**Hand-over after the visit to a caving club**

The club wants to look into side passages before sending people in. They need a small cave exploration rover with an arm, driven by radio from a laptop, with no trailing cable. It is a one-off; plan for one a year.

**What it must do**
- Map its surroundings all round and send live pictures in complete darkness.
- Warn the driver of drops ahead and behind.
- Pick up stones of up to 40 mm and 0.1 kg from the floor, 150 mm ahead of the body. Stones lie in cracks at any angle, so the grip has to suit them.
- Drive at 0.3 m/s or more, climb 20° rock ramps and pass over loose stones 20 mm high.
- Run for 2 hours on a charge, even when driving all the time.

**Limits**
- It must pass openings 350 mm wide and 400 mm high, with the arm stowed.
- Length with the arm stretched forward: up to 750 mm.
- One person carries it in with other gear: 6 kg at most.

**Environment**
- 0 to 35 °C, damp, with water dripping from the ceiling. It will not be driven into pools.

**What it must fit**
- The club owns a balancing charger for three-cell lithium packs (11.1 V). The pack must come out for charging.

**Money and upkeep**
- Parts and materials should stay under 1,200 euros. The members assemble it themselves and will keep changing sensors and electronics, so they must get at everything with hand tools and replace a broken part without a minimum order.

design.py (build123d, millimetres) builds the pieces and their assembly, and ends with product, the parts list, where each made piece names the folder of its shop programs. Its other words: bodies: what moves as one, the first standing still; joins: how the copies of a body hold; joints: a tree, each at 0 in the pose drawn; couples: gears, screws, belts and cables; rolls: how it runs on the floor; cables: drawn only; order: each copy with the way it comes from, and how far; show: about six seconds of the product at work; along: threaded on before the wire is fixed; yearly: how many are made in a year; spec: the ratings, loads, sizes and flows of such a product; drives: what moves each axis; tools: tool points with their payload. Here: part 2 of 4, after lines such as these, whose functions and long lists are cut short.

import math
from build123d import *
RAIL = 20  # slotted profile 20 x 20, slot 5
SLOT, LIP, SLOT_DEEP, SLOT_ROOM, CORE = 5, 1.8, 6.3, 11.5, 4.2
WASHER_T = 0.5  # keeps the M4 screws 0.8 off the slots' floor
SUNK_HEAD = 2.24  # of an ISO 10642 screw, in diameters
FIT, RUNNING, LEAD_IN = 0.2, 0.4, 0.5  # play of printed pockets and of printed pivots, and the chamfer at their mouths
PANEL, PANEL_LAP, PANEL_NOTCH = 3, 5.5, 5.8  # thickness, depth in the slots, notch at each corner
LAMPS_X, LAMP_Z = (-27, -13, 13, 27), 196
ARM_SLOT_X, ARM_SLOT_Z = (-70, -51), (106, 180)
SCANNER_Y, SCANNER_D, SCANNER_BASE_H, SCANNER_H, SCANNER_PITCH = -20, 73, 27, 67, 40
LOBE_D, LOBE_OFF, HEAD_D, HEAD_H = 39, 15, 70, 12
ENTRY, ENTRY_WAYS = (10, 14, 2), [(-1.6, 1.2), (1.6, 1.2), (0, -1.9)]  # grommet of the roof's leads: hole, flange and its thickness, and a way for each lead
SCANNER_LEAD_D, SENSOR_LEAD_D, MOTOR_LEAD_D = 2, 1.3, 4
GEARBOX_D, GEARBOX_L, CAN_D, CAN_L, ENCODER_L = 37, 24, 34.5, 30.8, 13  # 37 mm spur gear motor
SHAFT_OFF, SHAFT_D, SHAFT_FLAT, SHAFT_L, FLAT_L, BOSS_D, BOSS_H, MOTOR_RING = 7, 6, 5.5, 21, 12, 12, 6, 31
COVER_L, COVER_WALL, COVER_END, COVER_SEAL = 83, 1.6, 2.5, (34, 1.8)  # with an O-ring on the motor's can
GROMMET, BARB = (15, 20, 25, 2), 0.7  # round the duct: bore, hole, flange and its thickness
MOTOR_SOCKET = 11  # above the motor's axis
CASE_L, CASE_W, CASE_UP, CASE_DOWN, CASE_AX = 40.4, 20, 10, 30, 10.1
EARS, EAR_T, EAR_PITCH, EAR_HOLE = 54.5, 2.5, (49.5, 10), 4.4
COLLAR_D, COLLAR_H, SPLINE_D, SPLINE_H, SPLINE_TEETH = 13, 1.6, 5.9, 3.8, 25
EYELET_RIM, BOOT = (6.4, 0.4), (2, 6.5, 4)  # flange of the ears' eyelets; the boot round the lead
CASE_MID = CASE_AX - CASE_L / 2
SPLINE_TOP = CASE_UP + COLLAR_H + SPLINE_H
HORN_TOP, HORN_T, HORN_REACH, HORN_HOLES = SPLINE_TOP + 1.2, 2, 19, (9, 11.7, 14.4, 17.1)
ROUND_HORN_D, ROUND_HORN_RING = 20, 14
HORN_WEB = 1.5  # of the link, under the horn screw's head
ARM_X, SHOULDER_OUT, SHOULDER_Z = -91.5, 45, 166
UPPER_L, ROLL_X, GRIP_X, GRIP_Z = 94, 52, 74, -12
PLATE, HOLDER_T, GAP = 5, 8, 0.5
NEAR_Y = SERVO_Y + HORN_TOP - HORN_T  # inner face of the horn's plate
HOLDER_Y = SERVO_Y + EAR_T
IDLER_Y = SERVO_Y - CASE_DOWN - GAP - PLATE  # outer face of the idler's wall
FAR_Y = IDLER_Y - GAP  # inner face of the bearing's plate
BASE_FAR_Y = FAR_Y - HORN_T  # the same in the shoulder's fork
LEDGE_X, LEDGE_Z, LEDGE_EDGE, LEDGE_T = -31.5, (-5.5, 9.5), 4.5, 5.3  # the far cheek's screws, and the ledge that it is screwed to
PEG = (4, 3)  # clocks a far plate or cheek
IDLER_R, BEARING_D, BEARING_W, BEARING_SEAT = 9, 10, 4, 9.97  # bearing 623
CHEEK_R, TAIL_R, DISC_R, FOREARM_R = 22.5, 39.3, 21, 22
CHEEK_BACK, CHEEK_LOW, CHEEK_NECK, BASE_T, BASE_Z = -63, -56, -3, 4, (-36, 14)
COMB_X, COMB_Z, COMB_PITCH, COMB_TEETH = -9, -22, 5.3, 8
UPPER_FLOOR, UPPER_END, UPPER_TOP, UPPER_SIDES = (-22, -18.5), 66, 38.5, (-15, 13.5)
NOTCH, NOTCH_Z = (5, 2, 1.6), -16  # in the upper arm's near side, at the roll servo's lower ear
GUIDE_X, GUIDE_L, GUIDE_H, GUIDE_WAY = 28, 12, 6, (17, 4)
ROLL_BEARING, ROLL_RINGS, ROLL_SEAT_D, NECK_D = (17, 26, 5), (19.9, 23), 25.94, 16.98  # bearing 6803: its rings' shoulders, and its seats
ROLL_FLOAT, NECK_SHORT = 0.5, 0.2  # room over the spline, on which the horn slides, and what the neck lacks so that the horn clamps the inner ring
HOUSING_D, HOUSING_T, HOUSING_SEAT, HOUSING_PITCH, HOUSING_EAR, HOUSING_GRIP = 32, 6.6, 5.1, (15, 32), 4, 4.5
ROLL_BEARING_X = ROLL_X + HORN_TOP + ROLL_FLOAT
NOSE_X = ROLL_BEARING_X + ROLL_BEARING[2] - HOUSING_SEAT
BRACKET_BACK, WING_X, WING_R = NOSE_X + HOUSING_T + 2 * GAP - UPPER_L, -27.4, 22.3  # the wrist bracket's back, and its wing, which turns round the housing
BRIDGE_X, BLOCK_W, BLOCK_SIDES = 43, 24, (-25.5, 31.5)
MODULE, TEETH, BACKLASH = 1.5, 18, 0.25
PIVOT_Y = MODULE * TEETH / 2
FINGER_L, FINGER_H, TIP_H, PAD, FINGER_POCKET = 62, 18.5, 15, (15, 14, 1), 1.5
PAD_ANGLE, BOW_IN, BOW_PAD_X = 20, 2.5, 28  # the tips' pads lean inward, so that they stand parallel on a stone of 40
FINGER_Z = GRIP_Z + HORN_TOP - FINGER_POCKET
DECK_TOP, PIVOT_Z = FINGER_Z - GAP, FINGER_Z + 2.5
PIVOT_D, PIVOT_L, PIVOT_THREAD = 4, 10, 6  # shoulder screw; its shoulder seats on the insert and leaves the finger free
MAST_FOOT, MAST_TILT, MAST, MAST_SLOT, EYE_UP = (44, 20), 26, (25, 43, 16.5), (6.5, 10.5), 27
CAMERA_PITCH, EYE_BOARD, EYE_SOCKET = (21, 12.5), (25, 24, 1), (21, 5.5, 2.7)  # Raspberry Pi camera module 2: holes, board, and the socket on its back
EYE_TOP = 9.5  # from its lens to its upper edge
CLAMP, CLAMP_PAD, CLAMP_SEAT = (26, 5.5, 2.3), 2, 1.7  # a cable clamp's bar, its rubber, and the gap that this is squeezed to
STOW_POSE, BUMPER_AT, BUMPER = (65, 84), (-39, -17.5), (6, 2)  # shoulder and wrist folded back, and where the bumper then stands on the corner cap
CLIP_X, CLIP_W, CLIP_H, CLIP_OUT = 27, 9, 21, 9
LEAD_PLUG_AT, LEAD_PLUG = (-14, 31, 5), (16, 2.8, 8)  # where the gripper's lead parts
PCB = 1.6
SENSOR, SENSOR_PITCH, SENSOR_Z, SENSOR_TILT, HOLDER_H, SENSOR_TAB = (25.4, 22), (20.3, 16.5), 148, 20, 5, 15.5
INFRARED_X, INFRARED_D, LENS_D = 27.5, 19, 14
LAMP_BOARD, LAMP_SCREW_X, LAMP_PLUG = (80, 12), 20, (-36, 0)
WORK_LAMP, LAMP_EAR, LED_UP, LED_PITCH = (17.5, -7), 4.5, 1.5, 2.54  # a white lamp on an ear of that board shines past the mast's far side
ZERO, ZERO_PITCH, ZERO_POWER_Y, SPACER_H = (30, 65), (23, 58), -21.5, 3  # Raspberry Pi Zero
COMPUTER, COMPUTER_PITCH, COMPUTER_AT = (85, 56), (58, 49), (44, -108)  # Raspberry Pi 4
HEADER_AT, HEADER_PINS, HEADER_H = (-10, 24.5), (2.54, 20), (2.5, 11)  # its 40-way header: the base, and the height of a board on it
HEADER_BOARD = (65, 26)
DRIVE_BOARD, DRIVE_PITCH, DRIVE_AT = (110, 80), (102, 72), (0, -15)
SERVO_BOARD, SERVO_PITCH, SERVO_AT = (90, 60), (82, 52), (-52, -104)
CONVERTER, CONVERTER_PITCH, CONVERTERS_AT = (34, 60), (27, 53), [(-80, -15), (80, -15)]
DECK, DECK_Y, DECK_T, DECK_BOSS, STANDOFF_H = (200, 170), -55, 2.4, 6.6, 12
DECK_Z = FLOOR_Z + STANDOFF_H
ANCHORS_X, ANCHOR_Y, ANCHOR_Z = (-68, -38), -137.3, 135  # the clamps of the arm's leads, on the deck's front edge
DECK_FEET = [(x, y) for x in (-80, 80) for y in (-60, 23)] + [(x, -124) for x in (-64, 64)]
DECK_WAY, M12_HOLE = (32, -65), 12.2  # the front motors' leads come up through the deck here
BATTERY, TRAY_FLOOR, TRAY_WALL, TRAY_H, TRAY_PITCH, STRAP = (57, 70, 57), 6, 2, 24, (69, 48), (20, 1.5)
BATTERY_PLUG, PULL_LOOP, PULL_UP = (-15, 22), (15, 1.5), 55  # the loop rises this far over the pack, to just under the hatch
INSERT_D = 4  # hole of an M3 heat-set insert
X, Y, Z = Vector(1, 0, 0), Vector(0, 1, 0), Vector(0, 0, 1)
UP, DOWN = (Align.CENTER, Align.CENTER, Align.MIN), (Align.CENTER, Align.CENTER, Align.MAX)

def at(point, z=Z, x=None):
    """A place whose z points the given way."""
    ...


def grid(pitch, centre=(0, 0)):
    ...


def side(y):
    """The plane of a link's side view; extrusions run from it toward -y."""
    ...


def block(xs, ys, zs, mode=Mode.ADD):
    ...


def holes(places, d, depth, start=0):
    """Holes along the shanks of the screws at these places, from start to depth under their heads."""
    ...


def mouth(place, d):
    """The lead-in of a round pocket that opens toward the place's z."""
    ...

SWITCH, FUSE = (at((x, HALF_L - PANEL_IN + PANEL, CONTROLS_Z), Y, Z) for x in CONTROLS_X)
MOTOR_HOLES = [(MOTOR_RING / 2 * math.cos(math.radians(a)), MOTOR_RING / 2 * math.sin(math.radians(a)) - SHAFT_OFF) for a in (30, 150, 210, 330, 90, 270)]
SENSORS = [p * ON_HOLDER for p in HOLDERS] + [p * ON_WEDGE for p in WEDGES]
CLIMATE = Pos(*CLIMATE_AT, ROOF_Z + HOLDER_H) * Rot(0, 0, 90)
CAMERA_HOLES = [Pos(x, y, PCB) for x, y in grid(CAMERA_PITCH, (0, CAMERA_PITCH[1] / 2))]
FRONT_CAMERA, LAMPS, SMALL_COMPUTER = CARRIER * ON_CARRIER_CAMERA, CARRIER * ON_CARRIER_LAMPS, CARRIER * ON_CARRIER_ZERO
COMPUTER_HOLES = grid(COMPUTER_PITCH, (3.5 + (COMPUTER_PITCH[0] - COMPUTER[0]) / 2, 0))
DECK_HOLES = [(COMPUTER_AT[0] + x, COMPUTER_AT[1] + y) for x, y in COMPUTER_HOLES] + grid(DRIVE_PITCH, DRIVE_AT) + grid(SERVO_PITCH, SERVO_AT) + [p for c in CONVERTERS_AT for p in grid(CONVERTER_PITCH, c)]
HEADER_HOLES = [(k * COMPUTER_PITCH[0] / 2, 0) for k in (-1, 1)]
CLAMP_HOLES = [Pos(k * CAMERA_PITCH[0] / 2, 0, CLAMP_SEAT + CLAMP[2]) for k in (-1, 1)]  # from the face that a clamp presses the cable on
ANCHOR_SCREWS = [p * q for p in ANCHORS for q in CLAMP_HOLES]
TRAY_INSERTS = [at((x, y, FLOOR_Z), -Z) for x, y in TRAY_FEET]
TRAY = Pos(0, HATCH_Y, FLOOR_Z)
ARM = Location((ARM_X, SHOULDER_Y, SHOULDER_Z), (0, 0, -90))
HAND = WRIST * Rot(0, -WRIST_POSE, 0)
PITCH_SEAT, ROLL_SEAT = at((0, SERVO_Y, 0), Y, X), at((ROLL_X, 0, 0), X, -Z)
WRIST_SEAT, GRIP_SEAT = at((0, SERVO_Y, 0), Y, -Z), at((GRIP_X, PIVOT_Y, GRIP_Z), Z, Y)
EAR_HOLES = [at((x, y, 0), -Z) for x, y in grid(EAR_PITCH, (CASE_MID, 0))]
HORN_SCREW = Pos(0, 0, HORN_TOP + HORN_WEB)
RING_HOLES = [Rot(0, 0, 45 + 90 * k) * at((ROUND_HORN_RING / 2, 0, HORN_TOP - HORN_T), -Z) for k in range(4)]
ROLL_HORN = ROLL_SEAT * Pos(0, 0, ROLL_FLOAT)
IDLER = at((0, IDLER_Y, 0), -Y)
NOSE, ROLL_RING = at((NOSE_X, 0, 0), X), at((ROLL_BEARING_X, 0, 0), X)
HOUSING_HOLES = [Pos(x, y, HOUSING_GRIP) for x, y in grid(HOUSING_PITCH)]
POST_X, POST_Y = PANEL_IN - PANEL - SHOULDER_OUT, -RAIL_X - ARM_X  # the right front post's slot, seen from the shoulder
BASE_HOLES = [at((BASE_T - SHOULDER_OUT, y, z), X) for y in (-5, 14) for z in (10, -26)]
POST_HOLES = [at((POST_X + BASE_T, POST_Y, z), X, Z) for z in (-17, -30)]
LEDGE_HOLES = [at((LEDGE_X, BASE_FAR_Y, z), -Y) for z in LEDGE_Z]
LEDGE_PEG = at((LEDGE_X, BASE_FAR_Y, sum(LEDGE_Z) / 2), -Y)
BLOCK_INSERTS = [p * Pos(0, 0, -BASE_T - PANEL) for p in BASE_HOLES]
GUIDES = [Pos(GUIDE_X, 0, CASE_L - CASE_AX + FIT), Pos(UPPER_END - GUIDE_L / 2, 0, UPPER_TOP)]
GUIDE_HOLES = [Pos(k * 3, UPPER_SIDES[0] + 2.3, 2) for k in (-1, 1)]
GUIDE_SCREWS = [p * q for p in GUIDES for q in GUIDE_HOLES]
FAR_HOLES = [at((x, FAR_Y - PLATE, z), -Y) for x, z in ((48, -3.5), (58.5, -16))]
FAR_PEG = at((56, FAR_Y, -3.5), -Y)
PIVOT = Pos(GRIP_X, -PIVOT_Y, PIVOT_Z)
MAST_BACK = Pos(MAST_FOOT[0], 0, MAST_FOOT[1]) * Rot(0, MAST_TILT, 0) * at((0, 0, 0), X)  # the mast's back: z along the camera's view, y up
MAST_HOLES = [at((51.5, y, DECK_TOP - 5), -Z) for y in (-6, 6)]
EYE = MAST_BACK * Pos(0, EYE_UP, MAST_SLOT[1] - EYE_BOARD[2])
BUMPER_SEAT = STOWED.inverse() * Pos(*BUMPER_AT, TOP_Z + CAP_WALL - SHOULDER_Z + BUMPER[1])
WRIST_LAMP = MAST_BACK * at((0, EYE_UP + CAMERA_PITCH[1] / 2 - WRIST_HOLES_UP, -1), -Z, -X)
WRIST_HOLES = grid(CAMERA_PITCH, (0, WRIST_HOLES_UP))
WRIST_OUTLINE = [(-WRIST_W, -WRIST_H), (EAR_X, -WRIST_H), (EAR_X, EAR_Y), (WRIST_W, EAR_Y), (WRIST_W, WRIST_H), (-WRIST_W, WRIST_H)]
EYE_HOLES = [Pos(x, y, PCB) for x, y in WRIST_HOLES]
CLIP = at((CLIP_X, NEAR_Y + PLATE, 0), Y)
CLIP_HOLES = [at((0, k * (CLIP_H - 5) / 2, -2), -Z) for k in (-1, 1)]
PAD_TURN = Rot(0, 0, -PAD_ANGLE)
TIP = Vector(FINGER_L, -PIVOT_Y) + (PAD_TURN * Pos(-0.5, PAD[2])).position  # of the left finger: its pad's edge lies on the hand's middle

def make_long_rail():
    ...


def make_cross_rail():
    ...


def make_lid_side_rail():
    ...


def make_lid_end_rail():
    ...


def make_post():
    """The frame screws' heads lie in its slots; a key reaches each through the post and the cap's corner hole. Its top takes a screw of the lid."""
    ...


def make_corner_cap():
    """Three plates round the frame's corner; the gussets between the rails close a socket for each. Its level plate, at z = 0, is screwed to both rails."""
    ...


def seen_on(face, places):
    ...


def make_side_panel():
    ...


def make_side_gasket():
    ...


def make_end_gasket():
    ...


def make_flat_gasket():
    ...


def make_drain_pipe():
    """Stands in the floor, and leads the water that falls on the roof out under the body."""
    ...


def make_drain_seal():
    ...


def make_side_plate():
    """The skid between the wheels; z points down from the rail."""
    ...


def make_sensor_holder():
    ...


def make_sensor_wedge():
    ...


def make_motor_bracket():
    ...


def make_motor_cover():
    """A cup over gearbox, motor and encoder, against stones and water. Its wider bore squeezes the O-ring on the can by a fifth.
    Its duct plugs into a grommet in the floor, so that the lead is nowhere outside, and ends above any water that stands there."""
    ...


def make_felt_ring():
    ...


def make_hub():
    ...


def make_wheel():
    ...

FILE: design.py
def make_electronics_deck():
    windows = [((76, 48), DRIVE_AT), ((44, 36), (COMPUTER_AT[0] - 10, COMPUTER_AT[1] + 6)), ((60, 30), (SERVO_AT[0], SERVO_AT[1] + 4))]
    with BuildPart() as deck:
        with BuildSketch():
            with Locations((0, DECK_Y)):
                RectangleRounded(*DECK, 6)
            for size, centre in windows + [((24, 40), c) for c in CONVERTERS_AT]:
                with Locations(centre):
                    RectangleRounded(*size, 4, mode=Mode.SUBTRACT)
            with Locations(*[(k * DECK_WAY[0], DECK_WAY[1]) for k in (-1, 1)]):
                Circle(10, mode=Mode.SUBTRACT)
            with Locations(*DECK_FEET):
                Circle(1.7, mode=Mode.SUBTRACT)
        extrude(amount=DECK_T)
        with Locations(*DECK_HOLES):
            Cylinder(3, DECK_T + DECK_BOSS, align=UP)
            Cylinder(1, DECK_T + DECK_BOSS, align=UP, mode=Mode.SUBTRACT)
        block((ANCHORS_X[0] - CLAMP[0] / 2 - 1, ANCHORS_X[1] + CLAMP[0] / 2 + 1), (DECK_Y - DECK[1] / 2, 2 * ANCHOR_Y - DECK_Y + DECK[1] / 2), (0, ANCHOR_Z - DECK_Z))  # the arm's leads are clamped on this wall
        fillet(deck.edges().filter_by(Axis.X).group_by(Axis.Z)[-1], 0.5)
        holes([Pos(0, 0, -DECK_Z) * p for p in ANCHOR_SCREWS], 1.6, 11)
    return deck.part


def make_battery_tray():
    w, l = BATTERY[0] + 0.6, BATTERY[1] + 0.6
    with BuildPart() as tray:
        with BuildSketch():
            RectangleRounded(w + 2 * TRAY_WALL, l + 2 * TRAY_WALL, 3)
        extrude(amount=TRAY_H)
        with BuildSketch():
            with Locations(*[(x - math.copysign(2, x), y) for x, y in grid(TRAY_PITCH)]):
                SlotOverall(13, 9)
        extrude(amount=8)
        block((-w / 2, w / 2), (-l / 2, l / 2), (TRAY_FLOOR, TRAY_H), Mode.SUBTRACT)
        chamfer(tray.faces().sort_by(Axis.Z)[-1].inner_wires()[0].edges(), 0.8)
        way = (-STRAP[0] / 2 - 1, STRAP[0] / 2 + 1)
        block((-w, w), way, (0, 2), Mode.SUBTRACT)  # the strap passes under the pack and up its sides
        for k in (-1, 1):
            block((k * BATTERY[0] / 2, k * w), way, (0, TRAY_H), Mode.SUBTRACT)
        block((-PULL_LOOP[0] / 2 - 1, PULL_LOOP[0] / 2 + 1), (-l, l), (TRAY_FLOOR - PULL_LOOP[1] - FIT, TRAY_H), Mode.SUBTRACT)  # way of the pack's loop
        holes([TRAY.inverse() * p for p in TRAY_INSERTS], INSERT_D, 7)
    return tray.part


def board(size, rounds):
    with BuildPart() as bare:
        with BuildSketch():
            RectangleRounded(*size, 2)
            for d, centres in rounds:
                with Locations(*centres):
                    Circle(d / 2, mode=Mode.SUBTRACT)
        extrude(amount=PCB)
    return bare.part


def make_drive_board():
    return board(DRIVE_BOARD, [(2.7, grid(DRIVE_PITCH))])


def make_servo_board():
    return board(SERVO_BOARD, [(2.7, grid(SERVO_PITCH))])


def header_pins():
    pitch, count = HEADER_PINS
    return GridLocations(pitch, pitch, count, 2)


def make_header_board():
    return board(HEADER_BOARD, [(2.7, HEADER_HOLES), (1, seen_on(Pos(), header_pins().locations))])


def make_lamp_board():
    return board(LAMP_BOARD, [(2.2, [(k * LAMP_SCREW_X, 0) for k in (-1, 1)]), (0.9, [(x + k * LED_PITCH / 2, 0) for x in LAMPS_X for k in (-1, 1)])])


def make_wrist_lamp_board():
    x, y = WORK_LAMP
    with BuildPart() as bare:
        with BuildSketch() as outline:
            Polygon(*WRIST_OUTLINE, align=None)
            fillet(outline.vertices(), 2)
            with Locations(*WRIST_HOLES):
                Circle(1.1, mode=Mode.SUBTRACT)
            with Locations(*[(x + k * LED_PITCH / 2, y) for k in (-1, 1)]):
                Circle(0.45, mode=Mode.SUBTRACT)
        extrude(amount=PCB)
    return bare.part


# ---------------------------------------------------------------- arm
def cross_outline(play=0):
    """The four-armed horn of a standard servo."""
    root, tip = 3.3 + play, 2.1 + play
    with BuildSketch() as cross:
        Circle(SPLINE_D / 2 + 1.7 + play)
        with PolarLocations(0, 4):
            Polygon((0, -root), (HORN_REACH - 2.1, -tip), (HORN_REACH - 2.1, tip), (0, root), align=None)
        with PolarLocations(HORN_REACH - 2.1, 4):
            Circle(tip)
    return cross.sketch


def horn_seat(seat):
    """In a plate: the cross horn's pocket and the sunk middle screw."""
    extrude(seat * Pos(0, 0, HORN_TOP - HORN_T) * cross_outline(FIT / 2), amount=HORN_T, dir=Plane(seat).z_dir, mode=Mode.SUBTRACT)
    mouth(seat * at((0, 0, HORN_TOP - HORN_T), -Z), SPLINE_D + 4.5)
    middle_screw(seat, PLATE)


def middle_screw(seat, thick):
    holes([seat * HORN_SCREW], 3.3, HORN_WEB + HORN_T)
    holes([seat * HORN_SCREW], 6.4, 0, -thick)


def round_horn_seat(seat, deep, thick):
    holes([seat * Pos(0, 0, HORN_TOP)], ROUND_HORN_D + FIT, deep)
    mouth(seat * at((0, 0, HORN_TOP - deep), -Z), ROUND_HORN_D + FIT)
    holes([seat * p for p in RING_HOLES], 1.6, 6.5)
    middle_screw(seat, thick)


def servo_seat(seat, up, open_to=0):
    """The window for a servo's top, open to one side if open_to is 1 or -1, and the pilots of its ear screws."""
    reach = 2 * CASE_W * open_to
    with Locations(seat * Pos(CASE_MID, reach / 2, EAR_T)):
        Box(CASE_L + GAP, CASE_W + GAP + abs(reach), up, align=UP, mode=Mode.SUBTRACT)
    with BuildSketch(mode=Mode.PRIVATE) as entry:
        Rectangle(CASE_L + GAP + 2 * LEAD_IN, CASE_W + GAP + abs(reach) + 2 * LEAD_IN)
    extrude(seat * Pos(CASE_MID, reach / 2, EAR_T) * entry.sketch, amount=LEAD_IN + 0.1, taper=45, mode=Mode.SUBTRACT)
    holes([seat * p for p in EAR_HOLES], 2.4, EAR_T + HOLDER_T + GAP)


def bearing_seat(inner_y):
    """For a 623 ball bearing, pressed in from outside against a shoulder; the idler screw's head keeps it there."""
    face = at((0, inner_y - PLATE, 0), -Y)
    holes([face], BEARING_SEAT, BEARING_W)
    holes([face], BEARING_D - 2, PLATE)
    mouth(face, BEARING_D)


def peg(place):
    with Locations(place):
        Cylinder(PEG[0] / 2, PEG[1] - LEAD_IN, align=UP)
    with Locations(place * Pos(0, 0, PEG[1])):
        Cone(PEG[0] / 2, PEG[0] / 2 - LEAD_IN, LEAD_IN, align=DOWN)


def peg_slot(place):
    """The bearing locates the plate, and the peg clocks it."""
    with BuildSketch(mode=Mode.PRIVATE) as slot:
        SlotOverall(PEG[0] + 1, PEG[0] + RUNNING)
    extrude(place * slot.sketch, amount=PLATE, mode=Mode.SUBTRACT)


def make_arm_base():
    """The shoulder's fork, on the front wall and the post: the round cheek, with a comb of ribs on its face, holds the horn, and a ledge takes the far cheek."""
    wall, post_side, near = -SHOULDER_OUT, POST_Y + RAIL / 2 + GAP, NEAR_Y + PLATE
    with BuildPart() as base:
        with BuildSketch(Plane.XY.offset(BASE_Z[0])):
            Polygon((wall, NEAR_Y), (wall, post_side), (POST_X, post_side), (POST_X, BASE_FAR_Y), (POST_X + BASE_T, BASE_FAR_Y), (POST_X + BASE_T, post_side + 3),
                    (wall + BASE_T, post_side + 3), (wall + BASE_T, NEAR_Y - 3.5), (wall + BASE_T + 3.5, NEAR_Y), align=None)
        extrude(amount=BASE_Z[1] - BASE_Z[0], dir=Z)
        block((POST_X, LEDGE_X + LEDGE_EDGE), (BASE_FAR_Y, BASE_FAR_Y + LEDGE_T), (LEDGE_Z[0] - LEDGE_EDGE, BASE_Z[1]))
        peg(LEDGE_PEG)
        with BuildSketch(side(near)):
            with BuildLine():
                disc = CenterArc((0, 0), CHEEK_R, -58, 185)
                neck = TangentArc(disc @ 1, (wall, CHEEK_NECK), tangent=(-0.8, -0.6))
                Polyline(neck @ 1, (wall, CHEEK_LOW), disc @ 0)
            make_face()
        extrude(amount=PLATE, dir=-Y)
        high = COMB_PITCH * (COMB_TEETH - 1) + 2.5
        with BuildSketch(side(near)):
            with Locations((COMB_X, COMB_Z)):
                Rectangle(2, high, align=(Align.MAX, Align.MIN))
            with Locations(*[(COMB_X, COMB_Z + k * COMB_PITCH) for k in range(COMB_TEETH)]):
                Rectangle(12, 2.5, align=(Align.MAX, Align.MIN))
        extrude(amount=-2)
        horn_seat(PITCH_SEAT)
        holes(LEDGE_HOLES, INSERT_D, LEDGE_T)
        holes(BASE_HOLES, 3.4, BASE_T)
        holes(POST_HOLES, 4.5, BASE_T)
    return base.part


def make_far_cheek():
    """Closes the shoulder's fork from outside, and comes off with its bearing."""
    back, foot, low = POST_X + GAP, LEDGE_X + LEDGE_EDGE, LEDGE_Z[0] - LEDGE_EDGE
    with BuildPart() as cheek:
        with BuildSketch(side(BASE_FAR_Y)):
            Circle(IDLER_R)
            Polygon((back, low), (foot, low), (0, -IDLER_R), (0, IDLER_R), (foot, BASE_Z[1]), (back, BASE_Z[1]), align=None)
        extrude(amount=PLATE)
        bearing_seat(BASE_FAR_Y)
        holes(LEDGE_HOLES, 3.6, 0, -PLATE)
        peg_slot(LEDGE_PEG)
    return cheek.part


def make_backing_block():
    """Spreads the fork's screws behind the front wall; its tongue stands in the corner of the wall's slot, and locates it."""
    wall, slot_side, slot_low = -SHOULDER_OUT - PANEL, ARM_SLOT_X[0] - ARM_X, ARM_SLOT_Z[0] - SHOULDER_Z
    with BuildPart() as backing:
        block((wall - 7, wall), (-10, NEAR_Y + PLATE), (BASE_Z[0], BASE_Z[1] + 1))
        block((CHEEK_BACK, -SHOULDER_OUT - GAP), (slot_side + FIT, NEAR_Y + PLATE), (slot_low + FIT, CHEEK_NECK))
        chamfer(backing.faces().sort_by(Axis.X)[-1].edges(), LEAD_IN)
        holes(BLOCK_INSERTS, INSERT_D, 7)
    return backing.part


def housing_outline():
    with BuildSketch() as outline:
        Circle(HOUSING_D / 2)
        RectangleRounded(*[pitch + 2 * HOUSING_EAR for pitch in HOUSING_PITCH], HOUSING_EAR)
    return outline.sketch


def make_upper_arm():
    """Cradles the shoulder servo, which lies along it, and the roll servo, which stands across it."""
    (low, floor), (far, near), frame = UPPER_FLOOR, UPPER_SIDES, ROLL_X + EAR_T
    wall, top, window = -CASE_W / 2 - GAP, GUIDES[0].position.Z, ROLL_X + CASE_UP + COLLAR_H + 0.3
    with BuildPart() as arm:
        with BuildSketch(side(HOLDER_Y + HOLDER_T)):
            Circle(DISC_R)
            Polygon((-TAIL_R, 10), (-TAIL_R, -16), (-IDLER_R, low), (DISC_R + 3, low), (DISC_R, 0), (0, 10), align=None)
            Circle(TAIL_R, mode=Mode.INTERSECT)
        extrude(amount=HOLDER_T)
        servo_seat(PITCH_SEAT, HOLDER_T, -1)
        with BuildSketch(Plane.XY.offset(low)):
            Polygon((-IDLER_R, IDLER_Y), (DISC_R, IDLER_Y), (GUIDE_X, far), (frame, far), (frame, near), (-IDLER_R, near), align=None)
        extrude(amount=floor - low)
        block((0, frame), (HOLDER_Y, near), (low, -12))
        with BuildSketch(side(IDLER_Y + PLATE)):
            Circle(IDLER_R)
            Polygon((-IDLER_R, 0), (-IDLER_R, low), (DISC_R, low), (DISC_R, -14), (IDLER_R, -10), (IDLER_R, 0), align=None)
        extrude(amount=PLATE)
        with BuildSketch(side(wall)):
            Polygon((IDLER_R, low), (frame, low), (frame, top), (GUIDE_X - GUIDE_L / 2, top), (DISC_R, -11), (IDLER_R, -11), align=None)
            with Locations((40, 6)):
                SlotOverall(28, 14, rotation=90, mode=Mode.SUBTRACT)
        extrude(amount=wall - far)
        block((frame, UPPER_END), UPPER_SIDES, (low, UPPER_TOP))
        fillet(arm.edges().filter_by(Axis.Y).group_by(Axis.Z)[-1], 0.8)
        servo_seat(ROLL_SEAT, window - frame)
        extrude(NOSE * housing_outline(), amount=NOSE_X - UPPER_END, dir=-X)
        holes([NOSE], ROLL_RINGS[1], NOSE_X - window)
        holes([NOSE * p for p in HOUSING_HOLES], 2, HOUSING_GRIP + 6)
        block((frame, frame + NOTCH[0]), (near - NOTCH[1], near), (NOTCH_Z - NOTCH[2] / 2, NOTCH_Z + NOTCH[2] / 2), Mode.SUBTRACT)
        block((ROLL_X - CASE_DOWN, ROLL_X - CASE_DOWN + 8), (-4.5, 4.5), UPPER_FLOOR, Mode.SUBTRACT)  # the roll servo's lead and plug pass here
        holes([IDLER], INSERT_D, PLATE)
        holes(GUIDE_SCREWS, 1.6, 7)
    return arm.part


def make_ribbon_guide():
    """A bridge that is screwed on over the laid cables; they slide through its rounded mouths."""
    wide, high = GUIDE_WAY
    far, near = UPPER_SIDES
    with BuildPart() as guide:
        with BuildSketch(Plane.YZ) as arch:
            Polygon((-wide / 2 - 2, 0), (near - 0.5, 0), (near - 0.5, GUIDE_H), (-wide / 2 - 2, GUIDE_H), align=None)
            fillet(arch.vertices().group_by(Axis.Y)[-1], 2)
            Rectangle(wide, high, align=(Align.CENTER, Align.MIN), mode=Mode.SUBTRACT)
            with Locations((far - 0.5, 0)):
                Rectangle(-far - wide / 2 - 1, 2, align=Align.MIN)
        extrude(amount=GUIDE_L / 2, both=True)
        fillet(guide.edges().filter_by(Axis.Y).filter_by_position(Axis.Z, high - 0.1, GUIDE_H), 0.8)
        holes(GUIDE_HOLES, 2.3, 2)
    return guide.part


def make_roll_housing():
    """Holds the bearing that carries the wrist. Its screws have play, so that it settles on the roll servo's axis before they are tightened."""
    with BuildPart() as housing:
        extrude(housing_outline(), amount=HOUSING_T, dir=Z)
        holes([at((0, 0, 0), -Z)], ROLL_SEAT_D, HOUSING_SEAT)
        holes([at((0, 0, 0), -Z)], ROLL_RINGS[1], HOUSING_T)
        mouth(at((0, 0, 0), -Z), ROLL_SEAT_D)
        holes(HOUSING_HOLES, 3.1, HOUSING_GRIP)
        holes(HOUSING_HOLES, 5.4, 0, -HOUSING_T)
    return housing.part


def make_wrist_bracket():
    """From the roll bearing round the wrist servo, which stands upright. The roll horn is screwed on its neck, and clamps the inner ring against the shoulder there."""
    back, front, high = BRACKET_BACK, -CASE_W / 2 - GAP, HOUSING_PITCH[1] / 2 - 3
    x, wide, ring = ROLL_BEARING_X - UPPER_L, ROLL_BEARING[2], ROLL_RINGS[0] / 2 - FIT
    with BuildPart() as bracket:
        with BuildSketch(side(HOLDER_Y + HOLDER_T)):
            Polygon((10, 40), (-12, 40), (-13.5, 31), (WING_X, 21), (WING_X, 14.5), (back, 14.5), (back, -19.5), (10, -19.5), align=None)
        extrude(amount=HOLDER_T)
        holes([at((back, 0, 0), X)], 2 * WING_R, back - WING_X)
        servo_seat(WRIST_SEAT, HOLDER_T, -1)
        with BuildSketch(Plane.YZ.offset(back)):
            Polygon((IDLER_Y, -IDLER_R), (-high, -high), (HOLDER_Y, -high), (HOLDER_Y, high), (-high, high), (IDLER_Y, IDLER_R), align=None)
        extrude(amount=front - back)
        with BuildSketch(side(IDLER_Y + PLATE)):
            Circle(IDLER_R)
            Rectangle(-back, 2 * IDLER_R, align=(Align.MAX, Align.CENTER))
        extrude(amount=PLATE)
        with BuildSketch():  # shoulder, neck, and a pilot for the horn's middle hole
            end, neck = x + NECK_SHORT, NECK_D / 2
            Polygon((back, 0), (back, ring), (x + wide, ring), (x + wide, neck), (end + 0.3, neck), (end, neck - 0.3), (end, 1.5), (x - 0.7, 1.5), (x - 1, 1.2), (x - 1, 0), align=None)
        revolve(axis=Axis.X)
        holes([Pos(-UPPER_L, 0, 0) * ROLL_HORN * p for p in RING_HOLES], 1.6, 11)  # the inner ring is on before the screws, and hoops the neck round them
        holes([IDLER], INSERT_D, PLATE)
    return bracket.part


def forearm_outline():
    end = GRIP_X - BLOCK_W / 2
    with BuildSketch() as outline:
        Circle(FOREARM_R)
        Polygon((0, -FOREARM_R), (end, -FOREARM_R), (end, DECK_TOP), (end - 1.5, 12), (end - 12, FOREARM_R), (0, FOREARM_R), align=None)
    return outline.sketch


def make_forearm():
    """The plate on the wrist's horn, the bridge behind the hand, and the block that holds the gripper's servo."""
    rear, front, under = GRIP_X - BLOCK_W / 2, GRIP_X + BLOCK_W / 2, GRIP_Z + EAR_T
    with BuildPart() as forearm:
        extrude(side(NEAR_Y + PLATE) * forearm_outline(), amount=PLATE, dir=-Y)
        block((rear, front), BLOCK_SIDES, (under, DECK_TOP))
        block((BRIDGE_X, rear), (FAR_Y, NEAR_Y), (under, DECK_TOP))
        block((rear - 7, rear), (FAR_Y, NEAR_Y), (-FOREARM_R, under))
        servo_seat(GRIP_SEAT, CASE_UP - EAR_T + 0.3)
        with Locations(GRIP_SEAT * Pos(-4, 0, CASE_UP)):  # room for the collar and the gear's cover
            Box(20, COLLAR_D + 1, COLLAR_H + 0.3, align=UP, mode=Mode.SUBTRACT)
        holes([GRIP_SEAT * Pos(0, 0, HORN_TOP)], ROUND_HORN_D + 1, HORN_TOP - CASE_UP)
        with Locations(PIVOT):
            Cylinder(4, PIVOT_Z - DECK_TOP, align=DOWN)
        with Locations((GRIP_X, -PIVOT_Y, DECK_TOP)):
            Cylinder(8, GAP, align=UP)  # the right finger slides on this
        holes([PIVOT], INSERT_D, 8)
        peg(FAR_PEG)
        horn_seat(PITCH_SEAT)
        holes([PITCH_SEAT * Rot(0, 0, 90 * k) * Pos(r, 0, HORN_TOP + PLATE) for k in range(4) for r in HORN_HOLES], 1.5, PLATE + 1)
        with Locations(GRIP_SEAT * Pos(CASE_MID, 0, EAR_T)):  # a slit for servos that have a rib on each ear
            Box(EARS + 6, 1.6, 3, align=UP, mode=Mode.SUBTRACT)
        holes(FAR_HOLES, 2.4, 13)
        holes(MAST_HOLES, 3.3, 5)
        holes(MAST_HOLES, 6.4, 0, under - DECK_TOP + 5)
        holes([CLIP * p for p in CLIP_HOLES], 2.3, 2)
        holes([CLIP * p for p in CLIP_HOLES], 4.4, 0, 2 - PLATE)
    return forearm.part


def make_far_plate():
    with BuildPart() as plate:
        with BuildSketch(side(FAR_Y)):
            add(forearm_outline())
            with Locations((28, 0)):
                SlotOverall(26, 22, mode=Mode.SUBTRACT)
        extrude(amount=PLATE)
        bearing_seat(FAR_Y)
        holes(FAR_HOLES, 3.6, PLATE)
        peg_slot(FAR_PEG)
    return plate.part


def gear_outline(turn):
    """Involute teeth of 20 degrees; the first stands at the angle turn."""
    pitch = MODULE * TEETH / 2
    base, tip, root = pitch * math.cos(math.radians(20)), pitch + MODULE, pitch - 1.25 * MODULE
    involute = lambda r: math.tan(math.acos(min(base / r, 1))) - math.acos(min(base / r, 1))
    half = lambda r: (math.pi * MODULE / 2 - BACKLASH / 2) / (2 * pitch) + involute(pitch) - involute(r)
    flank = [(r * math.cos(half(r)), r * math.sin(half(r))) for r in (base + (tip - base) * (k / 5) ** 1.5 for k in range(6))]
    with BuildSketch() as tooth:
        with BuildLine():
            Spline(*flank)
            Spline(*[(x, -y) for x, y in flank])
            ThreePointArc(flank[-1], (tip, 0), (flank[-1][0], -flank[-1][1]))
            Polyline(flank[0], (root - 1, flank[0][1]), (root - 1, -flank[0][1]), (flank[0][0], -flank[0][1]))
        make_face()
    with BuildSketch() as gear:
        Circle(root)
        with PolarLocations(0, TEETH, turn):
            add(tooth.sketch)
    return gear.sketch


def finger(hand, turn):
    """A bowed finger on its gear; hand is 1 for the left one and -1 for the right."""
    heel = TIP + (PAD_TURN * Pos(-PAD[0] - 1, 0)).position
    corners = [(0, -5), (12, -5), (17, BOW_IN), (FINGER_L - 21, BOW_IN), (heel.X, heel.Y), (TIP.X, TIP.Y), (FINGER_L, -8.5), (FINGER_L - 9, -3.5), (FINGER_L - 14, 9.5), (0, 11)]
    with BuildSketch() as bow:
        Polygon(*[(x, hand * y) for x, y in corners][::hand], align=None)
        for corner, radius in ((2, 4), (3, 7), (8, 12), (7, 1.5), (6, 1.5)):
            fillet(bow.vertices().sort_by_distance((corners[corner][0], hand * corners[corner][1], 0))[0], radius)
    with BuildPart() as part:
        extrude(gear_outline(turn), amount=FINGER_H, dir=Z)
        extrude(bow.sketch, amount=FINGER_H, dir=Z)
        with BuildSketch(Plane.XZ):
            Polygon((PIVOT_Y + 3, FINGER_H), (FINGER_L, TIP_H), (FINGER_L, FINGER_H), align=None)
        extrude(amount=PIVOT_Y + MODULE, both=True, mode=Mode.SUBTRACT)
    return part.part


def make_left_finger():
    with BuildPart() as left:
        add(finger(1, -90))
        round_horn_seat(Pos(0, 0, FINGER_POCKET - HORN_TOP), FINGER_POCKET, FINGER_H)
    return left.part

def make_right_finger():
    seat = PIVOT_Z - FINGER_Z
    with BuildPart() as right:
        add(finger(-1, 90 + 180 / TEETH))
        holes([Pos(0, 0, seat + GAP)], 9, seat + GAP)
        mouth(at((0, 0, 0), -Z), 9)
        holes([Pos(0, 0, FINGER_H)], PIVOT_D + RUNNING, FINGER_H)
        holes([Pos(0, 0, seat + PIVOT_L - GAP)], 8, 0, -FINGER_H)
        mouth(Pos(0, 0, seat + PIVOT_L - GAP), PIVOT_D + RUNNING)
    return right.part


def make_finger_pad():
    with BuildPart() as pad:
        with BuildSketch():
            RectangleRounded(PAD[0], PAD[1], 1)
        extrude(amount=PAD[2])
    return pad.part


def make_camera_mast():
    """A slotted case that leans over the fingers, on a foot behind their gears. Its four screws draw the prongs onto the camera's board and the cable clamp."""
    wide, high, thick = MAST
    back, front = MAST_SLOT
    clear, seat = GRIP_X - PIVOT_Y - MODULE - 0.8, EYE_UP + EYE_TOP - EYE_BOARD[1] - FIT
    screws = [WRIST_LAMP * p for p in EYE_HOLES]
    with BuildPart() as mast:
        with Locations(MAST_BACK * Pos(0, high / 2, 0)):
            Box(wide, high, thick, align=UP)
        with BuildSketch(Plane.XZ):
            Polygon((MAST_FOOT[0], DECK_TOP), (clear, DECK_TOP), (clear, MAST_FOOT[1]), MAST_FOOT, align=None)
        extrude(amount=wide / 2, both=True)
        block((clear, GRIP_X), (-wide, wide), (DECK_TOP, FINGER_Z + FINGER_H + 1), Mode.SUBTRACT)
        with Locations(MAST_BACK * Pos(0, high / 2 + 10, back)):
            Box(wide, high, front - back, align=UP, mode=Mode.SUBTRACT)
        with Locations(MAST_BACK * Pos(0, seat - 2, back)):
            Box(16, 4, front - back, align=UP)  # the camera's board stands on this
        with Locations(MAST_BACK * Pos(0, high / 2 + seat, back)):
            Box(13, high, thick, align=UP, mode=Mode.SUBTRACT)  # the lens looks out between two prongs
        with Locations(*[EYE * Pos(x, y, -0.1) for x, y in grid(CAMERA_PITCH, (0, -CAMERA_PITCH[1] / 2))]):
            Cylinder(1.9, front - back, align=DOWN)  # keep the board's parts off the wall
        with Locations(*[p * Pos(0, 0, -PCB) for p in screws]):
            Cylinder(1.9, 1, align=DOWN)
        with Locations(BUMPER_SEAT):  # a horn on the far side, for the bumper that the folded arm rests on
            Cylinder(BUMPER[0] / 2 + 0.5, 15, align=UP)
        with Locations(MAST_BACK * Pos(-wide / 2 - 2.5, high - 9, 0)):
            Box(6, 10, back, align=UP)
        holes(screws, 2.2, PCB + 1 + front)
        holes(screws, 1.6, PCB + 1 + thick)
        holes(MAST_HOLES, 2.4, 13)
    return mast.part


def clamp_outline():
    with BuildSketch() as outline:
        RectangleRounded(*CLAMP[:2], 1)
        with Locations(*seen_on(Pos(), CLAMP_HOLES)):
            Circle(1.15, mode=Mode.SUBTRACT)
    return outline.sketch


def make_clamp_bar():
    with BuildPart() as bar:
        extrude(clamp_outline(), amount=CLAMP[2])
        chamfer(bar.faces().sort_by(Axis.Z)[-1].outer_wire().edges(), 0.4)
    return bar.part


def make_clamp_pad():
    with BuildPart() as pad:
        extrude(clamp_outline(), amount=-CLAMP_PAD)
    return pad.part


def make_cable_clip():
    with BuildPart() as clip:
        with BuildSketch(Plane.YZ) as arch:
            Rectangle(CLIP_H, CLIP_OUT, align=(Align.CENTER, Align.MIN))
            fillet(arch.vertices().group_by(Axis.Y)[-1], 2)
            Rectangle(CLIP_H - 10, CLIP_OUT - 2.5, align=(Align.CENTER, Align.MIN), mode=Mode.SUBTRACT)
        extrude(amount=CLIP_W / 2, both=True)
        with BuildSketch():  # a forked lug that a spare turn of the lead is hooked in
            with Locations((CLIP_W / 2, 5)):
                Rectangle(8, 11, align=(Align.MIN, Align.CENTER))
            with Locations((CLIP_W / 2 + 8, 5)):
                SlotOverall(10, 2.5, mode=Mode.SUBTRACT)
        extrude(amount=3)
        holes(CLIP_HOLES, 1.6, 7)
    return clip.part


# ---------------------------------------------------------------- bought units
def make_gear_motor():
    end = -GEARBOX_L - CAN_L
    with BuildPart() as motor:
        with Locations((0, -SHAFT_OFF, 0)):
            Cylinder(GEARBOX_D / 2, 4, align=DOWN)
            Cylinder(GEARBOX_D / 2 - 0.3, GEARBOX_L, align=DOWN)
            Cylinder(CAN_D / 2, -end, align=DOWN)
        fillet(motor.edges().group_by(Axis.Z)[0], 2)
        holes([Pos(x, y, 0) for x, y in MOTOR_HOLES], 3, 3.6)
        Cylinder(BOSS_D / 2, BOSS_H, align=UP)
        Cylinder(SHAFT_D / 2 + 0.03, 2 * BOSS_H, mode=Mode.SUBTRACT)
        with Locations((0, -SHAFT_OFF, end)):
            Cylinder(5, 2.5, align=DOWN)  # rear bearing
        with Locations((0, -SHAFT_OFF, end - 2.5)):
            Cylinder(CAN_D / 2 - 1, PCB, align=DOWN)  # the encoder's board, magnet and six-way socket
            Cylinder(7, ENCODER_L - 2.5, align=DOWN)
            with Locations((0, MOTOR_SOCKET, 0)):
                Box(15, 6, 7, align=DOWN)
    return motor.part


def make_motor_shaft():
    with BuildPart() as shaft:
        with Locations((0, 0, SHAFT_L)):
            Cylinder(SHAFT_D / 2 - 0.01, SHAFT_L + BOSS_H - 0.1, align=DOWN)
        chamfer(shaft.edges().group_by(Axis.Z)[-1], 0.5)
        block((-SHAFT_D, SHAFT_D), (SHAFT_FLAT - SHAFT_D / 2, SHAFT_D), (SHAFT_L - FLAT_L, SHAFT_L), Mode.SUBTRACT)
    return shaft.part


def make_servo_case():
    with BuildPart() as case:
        with BuildSketch(Plane.XY.offset(-CASE_DOWN)):
            with Locations((CASE_MID, 0)):
                RectangleRounded(CASE_L, CASE_W, 1)
        extrude(amount=CASE_UP + CASE_DOWN)
        for z in (5, -3, -21):  # seams between lid, middle and floor
            with BuildSketch(Plane.XY.offset(z)):
                with Locations((CASE_MID, 0)):
                    Rectangle(CASE_L + 1, CASE_W + 1)
                    RectangleRounded(CASE_L - 0.5, CASE_W - 0.5, 0.75, mode=Mode.SUBTRACT)
            extrude(amount=0.3, mode=Mode.SUBTRACT)
        with BuildSketch():
            with Locations((CASE_MID, 0)):
                RectangleRounded(EARS, CASE_W, 1.6)
        extrude(amount=EAR_T)
        holes(EAR_HOLES, EAR_HOLE, EAR_T)
        with BuildSketch(Plane.XY.offset(CASE_UP)):
            Circle(COLLAR_D / 2)
            with Locations((-8, 0)):
                Circle(5)
        extrude(amount=COLLAR_H)
        holes([Pos(0, 0, CASE_UP + COLLAR_H)], SPLINE_D + 0.1, 2)
        with Locations((CASE_AX, 0, 4 - CASE_DOWN)):  # where the lead comes out
            Box(*BOOT, align=(Align.MIN, Align.CENTER, Align.CENTER))
            Box(2 * BOOT[0], 4.5, 1.9, mode=Mode.SUBTRACT)
        holes([at((x, y, -CASE_DOWN), -Z) for x, y in grid((CASE_L - 5, CASE_W - 5), (CASE_MID, 0))], 3.4, 1)  # the case's sunk screws
    return case.part


def spline_outline(play=0):
    with BuildSketch() as spline:
        Polygon(*[Vector(SPLINE_D / 2 + play - 0.3 * (k % 2), 0).rotate(Axis.Z, 180 * k / SPLINE_TEETH) for k in range(2 * SPLINE_TEETH)], align=None)
    return spline.sketch


def make_servo_output():
    with BuildPart() as output:
        with Locations((0, 0, CASE_UP + COLLAR_H + 0.4)):
            Cylinder(SPLINE_D / 2, 2.4, align=DOWN)
        extrude(Pos(0, 0, SPLINE_TOP) * spline_outline(), amount=-SPLINE_H)
        holes([Pos(0, 0, SPLINE_TOP)], 3, SPLINE_H + 1)
    return output.part


def horn(outline, small_holes, d):
    with BuildPart() as part:
        extrude(Pos(0, 0, HORN_TOP) * outline, amount=HORN_T, dir=-Z)
        with Locations((0, 0, HORN_TOP)):
            Cylinder(SPLINE_D / 2 + 1.2, SPLINE_H + 0.7, align=DOWN)
        extrude(Pos(0, 0, SPLINE_TOP) * spline_outline(0.02), amount=-SPLINE_H, mode=Mode.SUBTRACT)
        holes([Pos(0, 0, HORN_TOP)], 3.2, HORN_T)
        holes(small_holes, d, HORN_T)
    return part.part


def make_cross_horn():
    return horn(cross_outline(), [Rot(0, 0, 90 * k) * Pos(r, 0, HORN_TOP) for k in range(4) for r in HORN_HOLES], 1.3)


def make_round_horn():
    with BuildSketch() as disc:
        Circle(ROUND_HORN_D / 2)
    return horn(disc.sketch, RING_HOLES, 2.2)


def make_scanner_base():
    r = SCANNER_D / 2
    with BuildPart() as base:
        with BuildSketch(Plane.XZ):
            Polygon((0, 0), (r + 1, 0), (r, 4), (r, SCANNER_BASE_H - 2.4), (r - 0.4, SCANNER_BASE_H - 2.2), (r, SCANNER_BASE_H - 2), (r, SCANNER_BASE_H),
                    (8, SCANNER_BASE_H), (8, SCANNER_BASE_H - 8), (0, SCANNER_BASE_H - 8), align=None)
        revolve(axis=Axis.Z)
        with Locations((0, 0, 1)):
            with PolarLocations(r, 4):
                Box(4, 2, 7, align=UP, mode=Mode.SUBTRACT)  # slots of the case's catches
        block((-r - 4, -r + 3), (-15, -3), (1, 8))  # the socket
        holes([at((x, y, 0), -Z) for x, y in grid((SCANNER_PITCH,) * 2)], 3, 6)
    return base.part


def make_scanner_head():
    low = SCANNER_BASE_H + 0.4
    with BuildPart() as head:
        with Locations((0, 0, low)):
            Cylinder(HEAD_D / 2, HEAD_H, align=UP)
        fillet(head.edges().group_by(Axis.Z)[-1], 1.5)
        for k in (-1, 1):
            with Locations((k * LOBE_OFF, 0, SCANNER_H - LOBE_D / 2)):
                Cylinder(LOBE_D / 2, SCANNER_H - LOBE_D / 2 - low, align=DOWN, rotation=(0, 0, 90 - 90 * k))
                Sphere(LOBE_D / 2, 0, 90, align=UP, rotation=(0, 0, 90 - 90 * k))
        block((-HEAD_D / 2, -2), (-LOBE_D, 4 - LOBE_D / 2), (low + HEAD_H, SCANNER_H), Mode.SUBTRACT)  # the receiver's flat window
        with Locations((0, 0, low)):
            Cylinder(7.95, 8.4, align=DOWN)  # spindle
    return head.part


def make_front_camera():
    with BuildPart() as camera:
        with BuildSketch():
            with Locations((0, 5)):
                RectangleRounded(25, 29, 2)
            SlotOverall(2 * INFRARED_X + INFRARED_D + 1, INFRARED_D + 1)
        extrude(amount=PCB)
        block((-10.5, 10.5), (15, 19.5), (PCB, PCB + 2.7))  # the flat cable's socket, and its latch
        block((-8.5, 8.5), (17.5, 19.5), (PCB + 2, PCB + 2.7), Mode.SUBTRACT)
        Box(16, 16, 9, align=UP)
        Cylinder(LENS_D / 2 - 1, 14, align=UP)
        with Locations((0, 0, 9)):
            Cylinder(LENS_D / 2 + 0.5, 2, align=UP)  # the lens's lock ring
        with Locations((0, 0, 14)):
            Cylinder(LENS_D / 2, 6, align=UP)
        chamfer(camera.edges().group_by(Axis.Z)[-1], 0.5)
        with Locations((0, 0, 20)):
            Cone(2.5, LENS_D / 2 - 1.5, 1.5, align=DOWN, mode=Mode.SUBTRACT)
        with Locations(*[(k * 17, -7, 0) for k in (-1, 1)]):
            Cylinder(2, 7, align=UP)  # light sensors that switch the lamps
        holes(CAMERA_HOLES, 2.2, PCB)
    return camera.part


def make_infrared_lamp():
    with BuildPart() as lamp:
        with BuildSketch(Plane.XZ):
            Polygon((0, 0), (INFRARED_D / 2 - 2.5, 0), (INFRARED_D / 2, 7), (INFRARED_D / 2, 11.5), (INFRARED_D / 2 - 1.5, 11.5), (INFRARED_D / 2 - 1.5, 10.5),
                    (5.5, 10.5), (3.5, 9), (3.5, 6), (0, 6), align=None)
        revolve(axis=Axis.Z)
        with Locations((0, 0, 6)):
            Sphere(2.5, 0, 90, align=UP)  # the diode's dome
    return lamp.part


def make_wrist_camera():
    """Its origin is the lens's axis on the board's back."""
    wide, high, thick = EYE_BOARD
    with BuildPart() as camera:
        with BuildSketch():
            with Locations((0, EYE_TOP - high / 2)):
                RectangleRounded(wide, high, 2)
            with Locations(*grid(CAMERA_PITCH, (0, -CAMERA_PITCH[1] / 2))):
                Circle(1.1, mode=Mode.SUBTRACT)
        extrude(amount=thick)
        Box(8.5, 8.5, thick + 3, align=UP)
        Cylinder(3.6, thick + 5, align=UP)
        block((-4, 4), (-11.5, -7.5), (thick, thick + 1.5))  # the sensor's own plug
        with Locations((0, EYE_TOP - EYE_SOCKET[1] / 2, 0)):
            Box(*EYE_SOCKET, align=DOWN)  # for a 15-way flat cable, 16 wide
    return camera.part


def make_sensor_board():
    with BuildPart() as sensor:
        add(board(SENSOR, [(2.4, grid(SENSOR_PITCH)), (1, [(2.54 * k - 6.35, -9.3) for k in range(6)])]))
        block((-1.2, 1.2), (-2.4, 2.4), (PCB, PCB + 1.5))
        with Locations(*[(x, y, PCB) for x in (-4.5, -1.5, 1.5, 4.5) for y in (-6, 6)]):
            Box(1.6, 2.6, 0.8, align=UP)
    return sensor.part


def make_sensor_socket():
    with BuildPart() as socket:
        Box(4.3, 6, 2.9, align=UP)
        block((0.6, 2.2), (-2.3, 2.3), (0.6, 2.3), Mode.SUBTRACT)
    return socket.part


def make_computer():
    with BuildPart() as computer:
        add(board(COMPUTER, [(2.7, COMPUTER_HOLES)]))
        with Locations((*HEADER_AT, PCB)):
            Box(51, 5, HEADER_H[0], align=UP)
            with header_pins():
                Box(0.64, 0.64, HEADER_H[0] + 6, align=UP)
        block((2, 6), (-27.5, -5.5), (PCB, PCB + 5.5))  # camera socket
    return computer.part


def make_computer_metal():
    with BuildPart() as metal:
        for y, wide, high in ((-19, 13, 15.5), (-1, 13, 15.5), (17.8, 16, 13.5)):  # USB and network sockets
            block((27, 45), (y - wide / 2, y + wide / 2), (PCB, PCB + high))
        for x in (-31.3, -16.5, -3):
            block((x - 4, x + 4), (-29, -21.5), (PCB, PCB + 3.2))
        block((-21, -6), (-3, 12), (PCB, PCB + 4))  # the processor and its sink
        with Locations(*[(-20.5 + 3.5 * k, 4.5, PCB + 4) for k in range(5)]):
            Box(1, 15, 6, align=UP)
    return metal.part


def make_header_socket():
    high = HEADER_H[1] - HEADER_H[0]
    with BuildPart() as socket:
        Box(51, 5, high, align=DOWN)
        with Locations((0, 0, -2)):
            with header_pins():
                Box(0.7, 0.7, high, align=DOWN, mode=Mode.SUBTRACT)
    return socket.part


def make_small_computer():
    with BuildPart() as computer:
        add(board(ZERO, [(2.7, grid(ZERO_PITCH))]))
        block((-6, 6), (-8, 4), (PCB, PCB + 1.3))
        block((-8, 8), (-32.5, -28.5), (PCB, PCB + 1.3))  # camera socket
        for y in (ZERO_POWER_Y, -9, 20):  # supply, USB and HDMI
            block((-16, -10), (y - 4, y + 4), (PCB, PCB + 2.8))
    return computer.part


def make_converter():
    with BuildPart() as converter:
        add(board(CONVERTER, [(2.7, grid(CONVERTER_PITCH))]))
        for k in (-1, 1):
            block((-5.1, 5.1), (k * 22, k * 30), (PCB, PCB + 10))  # screw terminals
            with Locations((-8, k * 15, PCB), (8, k * 15, PCB)):
                Cylinder(4, 12, align=UP)
        block((-14, 0), (-7, 7), (PCB, PCB + 9))  # choke
        block((3, 16), (-9, 9), (PCB, PCB + 3))  # heat sink
        with Locations(*[(3.5 + 3 * k, 0, PCB + 3) for k in range(5)]):
            Box(1, 18, 10, align=UP)
    return converter.part


def make_battery():
    with BuildPart() as pack:
        Box(*BATTERY, align=UP)
        fillet(pack.edges().filter_by(Axis.Y), 8)
        with Locations((*BATTERY_PLUG, BATTERY[2])):
            Box(8, 16, 7, align=UP)  # keyed plug
    return pack.part


def make_strap():
    wide, thick = STRAP
    low, top = 2, TRAY_FLOOR + BATTERY[2]
    with BuildPart() as strap:
        with BuildSketch(Plane.XZ) as loop:
            with Locations((0, (low + top) / 2)):
                Rectangle(BATTERY[0], top - low)
            fillet(loop.vertices().group_by(Axis.Y)[-1], 8)
            inside = loop.sketch
            offset(amount=thick)
            add(inside, mode=Mode.SUBTRACT)
        extrude(amount=wide / 2, both=True)
    return strap.part


def make_pull_loop():
    """Passes lengthwise under the pack, and stands over it like a basket's handle."""
    wide, thick = PULL_LOOP
    half, top = BATTERY[1] / 2, BATTERY[2]
    with BuildPart() as loop:
        with BuildSketch(Plane.YZ) as band:
            Polygon((-half, 0), (half, 0), (half, top), (half - 15, top + PULL_UP), (15 - half, top + PULL_UP), (-half, top), align=None)
            fillet(band.vertices().group_by(Axis.Y)[-1], 18)
            inside = band.sketch_local
            offset(amount=thick)
            add(inside, mode=Mode.SUBTRACT)
        extrude(amount=wide / 2, both=True)
    return loop.part


SWITCH_TABS = [(x, y) for x in (0, 10) for y in (-5.5, 5.5)]


def make_switch_housing():
    with BuildPart() as housing:
        Box(31, 25, 2.2, align=UP)
        fillet(housing.edges().filter_by(Axis.Z), 1)
        Box(28.2, 21.7, 17, align=DOWN)
        with BuildSketch(Plane.XZ):  # snap wedges
            Polygon((14.05, -0.8), (14.05, -11), (14.8, -3.4), align=None)
            mirror(about=Plane.YZ)
        extrude(amount=4.8, both=True)
        block((-13.1, 13.1), (-10.15, 10.15), (-5.6, 2.2), Mode.SUBTRACT)
        with Locations(at((0, 0, 1.1), Y)):
            Cylinder(0.65, 21.2, mode=Mode.SUBTRACT)
        with Locations(*[(x, y, -17) for x, y in SWITCH_TABS]):
            Box(0.8, 6.3, 9, align=DOWN)
    return housing.part


def make_switch_rocker():
    with BuildPart() as rocker:
        with BuildSketch(Plane.XZ):
            Circle(12.95)
            Polygon((0, 1.4), (-13, 3.2), (-13, -2), (13, -2), (13, 3.2), align=None, mode=Mode.INTERSECT)
        extrude(amount=10, both=True)
        Cylinder(0.6, 21.1, rotation=(90, 0, 0))
    return rocker.part


def make_fuse_holder():
    with BuildPart() as holder:
        with BuildSketch(Plane.XZ):
            Polygon((0, -32), (5, -32), (5, -12), (6, -12), (6, 0), (7.5, 0), (7.5, 3), (6.5, 3), (6.5, 11), (0, 11), align=None)
        revolve(axis=Axis.Z)
        with Locations((-3, 0, -32), (3, 0, -32)):
            Box(0.8, 4.8, 7, align=DOWN)
    return holder.part


def grommet(hole, flange, thick, ways):
    """Pushed into a panel whose face lies at z = 0, until its tapered lip springs out behind it; ways: (diameter, centre)."""
    r, end = hole / 2, -PANEL - thick
    with BuildPart() as rubber:
        with BuildSketch(Plane.XZ):
            Polygon((0, end), (r - LEAD_IN, end), (r + BARB, -PANEL - FIT), (r + BARB, -PANEL), (r, -PANEL), (r, 0), (flange / 2, 0), (flange / 2, thick), (0, thick), align=None)
        revolve(axis=Axis.Z)
        fillet(rubber.edges().group_by(Axis.Z)[-1].filter_by(GeomType.CIRCLE), thick / 2)
        for d, centre in ways:
            holes([Pos(*centre, thick)], d, thick - end)
    return rubber.part


def make_duct_grommet():
    return grommet(*GROMMET[1:], [(GROMMET[0], (0, 0))])


def make_roof_grommet():
    """Each lead has a way of its own, which is narrower than the lead."""
    return grommet(*ENTRY, [(d - 0.3, centre) for d, centre in zip((SCANNER_LEAD_D, SCANNER_LEAD_D, SENSOR_LEAD_D), ENTRY_WAYS)])


def make_roll_outer_ring():
    _, outside, wide = ROLL_BEARING
    with BuildPart() as ring:
        add(make_sleeve(ROLL_RINGS[0] + RUNNING, outside, wide))
        holes([at((0, 0, 0), -Z), Pos(0, 0, wide)], ROLL_RINGS[1], 0.3)
    return ring.part


def make_o_ring():
    bore, cord = COVER_SEAL
    with BuildPart() as ring:
        Torus((bore + cord) / 2, cord / 2)
    return ring.part


def make_eyelet():
    with BuildPart() as eyelet:
        add(make_sleeve(3.1, *EYELET_RIM))
        add(make_sleeve(3.1, EAR_HOLE - 0.1, EAR_T - FIT, DOWN))
    return eyelet.part


def make_bumper():
    with BuildPart() as bumper:
        Cone(BUMPER[0] / 2 - 0.5, BUMPER[0] / 2, BUMPER[1], align=DOWN)
    return bumper.part


def make_lead_plug():
    with BuildPart() as pair:
        Box(*LEAD_PLUG)
        chamfer(pair.edges().filter_by(Axis.X), 0.4)
    return pair.part


def make_led():
    with BuildPart() as led:
        Cylinder(2.5, 8.6, align=UP)
        fillet(led.edges().group_by(Axis.Z)[-1], 2.4)
        Cylinder(2.9, 1, align=UP)
        with GridLocations(LED_PITCH, 0, 2, 1):
            Box(0.5, 0.5, 4, align=DOWN)
    return led.part


# ---------------------------------------------------------------- standard parts
def screw(d, length, head, key, deep, point=0.12):
    """head: its outline from the shank to the top, as (radius, height); key: across the flats of its socket, or 0 for a cross recess."""
    top = head[-1][1]
    with BuildPart() as part:
        with BuildSketch(Plane.XZ):
            Polygon((0, -length), (d / 2 - min(point, 0.4) * d, -length), (d / 2, point * d - length), *head, (0, top), align=None)
        revolve(axis=Axis.Z)
        with BuildSketch(Plane.XY.offset(top)):
            if key:
                RegularPolygon(key / 2, 6, major_radius=False)
            else:
                Rectangle(d, d / 4)
                Rectangle(d / 4, d)
        extrude(amount=-deep, mode=Mode.SUBTRACT)
    return part.part


def make_button_screw(d, length):
    return screw(d, length, [(d / 2, 0), (0.95 * d, 0), (0.95 * d, 0.08 * d), (0.86 * d, 0.22 * d), (0.65 * d, 0.42 * d), (0.39 * d, 0.55 * d)], (d + 1) / 2, 0.33 * d)


def make_cap_screw(length):
    return screw(3, length, [(1.5, 0), (2.75, 0), (2.75, 2.7), (2.5, 3)], 2.5, 1.6)


def make_countersunk_screw(d, length):
    return screw(d, length, [(d / 2, (1 - SUNK_HEAD) * d / 2), (SUNK_HEAD * d / 2, 0)], (d + 1) / 2, 0.4 * d)


def make_set_screw(d, length):
    return screw(d, length, [(d / 2, 0)], d / 2, 0.39 * length)


def make_tapping_screw(d, length):
    return screw(d, length, [(d / 2, 0), (0.95 * d, 0), (0.95 * d, 0.48 * d), (0.64 * d, 0.83 * d)], 0, 0.45 * d, 0.8)


def make_shoulder_screw():
    return screw(3, PIVOT_THREAD, [(1.5, -1), (1.1, -1), (1.1, 0), (PIVOT_D / 2, 0), (PIVOT_D / 2, PIVOT_L), (3.5, PIVOT_L), (3.5, PIVOT_L + 3)], 2, 1.5)


def make_sleeve(bore, outside, length, align=UP):
    with BuildPart() as sleeve:
        Cylinder(outside / 2, length, align=align)
        Cylinder(bore / 2, length, align=align, mode=Mode.SUBTRACT)
    return sleeve.part


def make_hexagon(bore, flats, length):
    with BuildPart() as hexagon:
        with BuildSketch():
            RegularPolygon(flats / 2, 6, major_radius=False)
            Circle(bore / 2, mode=Mode.SUBTRACT)
        extrude(amount=length)
    return hexagon.part


def make_slot_nut(d):
    half = [(2.7, -3.7), (4, -2.4), (4, 0), (2.4, 0), (2.4, 0.8)]
    with BuildPart() as nut:
        with BuildSketch(Plane.YZ.offset(-4)):
            Polygon(*half, *[(-y, z) for y, z in reversed(half)], align=None)
        extrude(amount=11.5)
        with Locations((5.9, 0, LIP - SLOT_DEEP)):
            Cone(0.4, 1, 0.8, align=UP)  # the sprung ball
        Cylinder(d / 2, 10, mode=Mode.SUBTRACT)
    return nut.part


SENSOR_SOCKETS = [p * Rot(0, 0, turn) * Pos(SENSOR[0] / 2 - 2.5, 0, PCB) for p in SENSORS + [CLIMATE] for turn in (0, 180)]
INFRARED_LAMPS = [FRONT_CAMERA * Pos(k * INFRARED_X, 0, PCB) for k in (-1, 1)]
LONG_INSERTS = [ARM * p for p in BLOCK_INSERTS] + TRAY_INSERTS + [HAND * PIVOT]
PANEL_NUT = FUSE * Pos(0, 0, -PANEL - 4)
ROCKER = SWITCH * Pos(0, 0, 1.1) * Rot(0, 8, 0)

if __name__ == "__main__":
    long_rail, cross_rail, post, cap = make_long_rail(), make_cross_rail(), make_post(), make_corner_cap()
    lid_side_rail, lid_end_rail, drain, drain_seal = make_lid_side_rail(), make_lid_end_rail(), make_drain_pipe(), make_drain_seal()
    cover, o_ring, duct_grommet, guide, clamp_bar, clamp_pad = make_motor_cover(), make_o_ring(), make_duct_grommet(), make_ribbon_guide(), make_clamp_bar(), make_clamp_pad()
    side_panel, side_gasket, end_gasket, flat_gasket = make_side_panel(), make_side_gasket(), make_end_gasket(), make_flat_gasket()
    side_plate, holder, wedge, pad = make_side_plate(), make_sensor_holder(), make_sensor_wedge(), make_finger_pad()
    bracket, motor, shaft, felt, hub, wheel = make_motor_bracket(), make_gear_motor(), make_motor_shaft(), make_felt_ring(), make_hub(), make_wheel()
    case, output, cross_horn, round_horn = make_servo_case(), make_servo_output(), make_cross_horn(), make_round_horn()
    sensor, sensor_socket, infrared, led, converter = make_sensor_board(), make_sensor_socket(), make_infrared_lamp(), make_led(), make_converter()
    eyelet, washer = make_eyelet(), make_sleeve(4.3, 8, WASHER_T)
    nut_m4, nut_m3, standoff = make_slot_nut(4), make_slot_nut(3), make_hexagon(3, 5.5, STANDOFF_H)
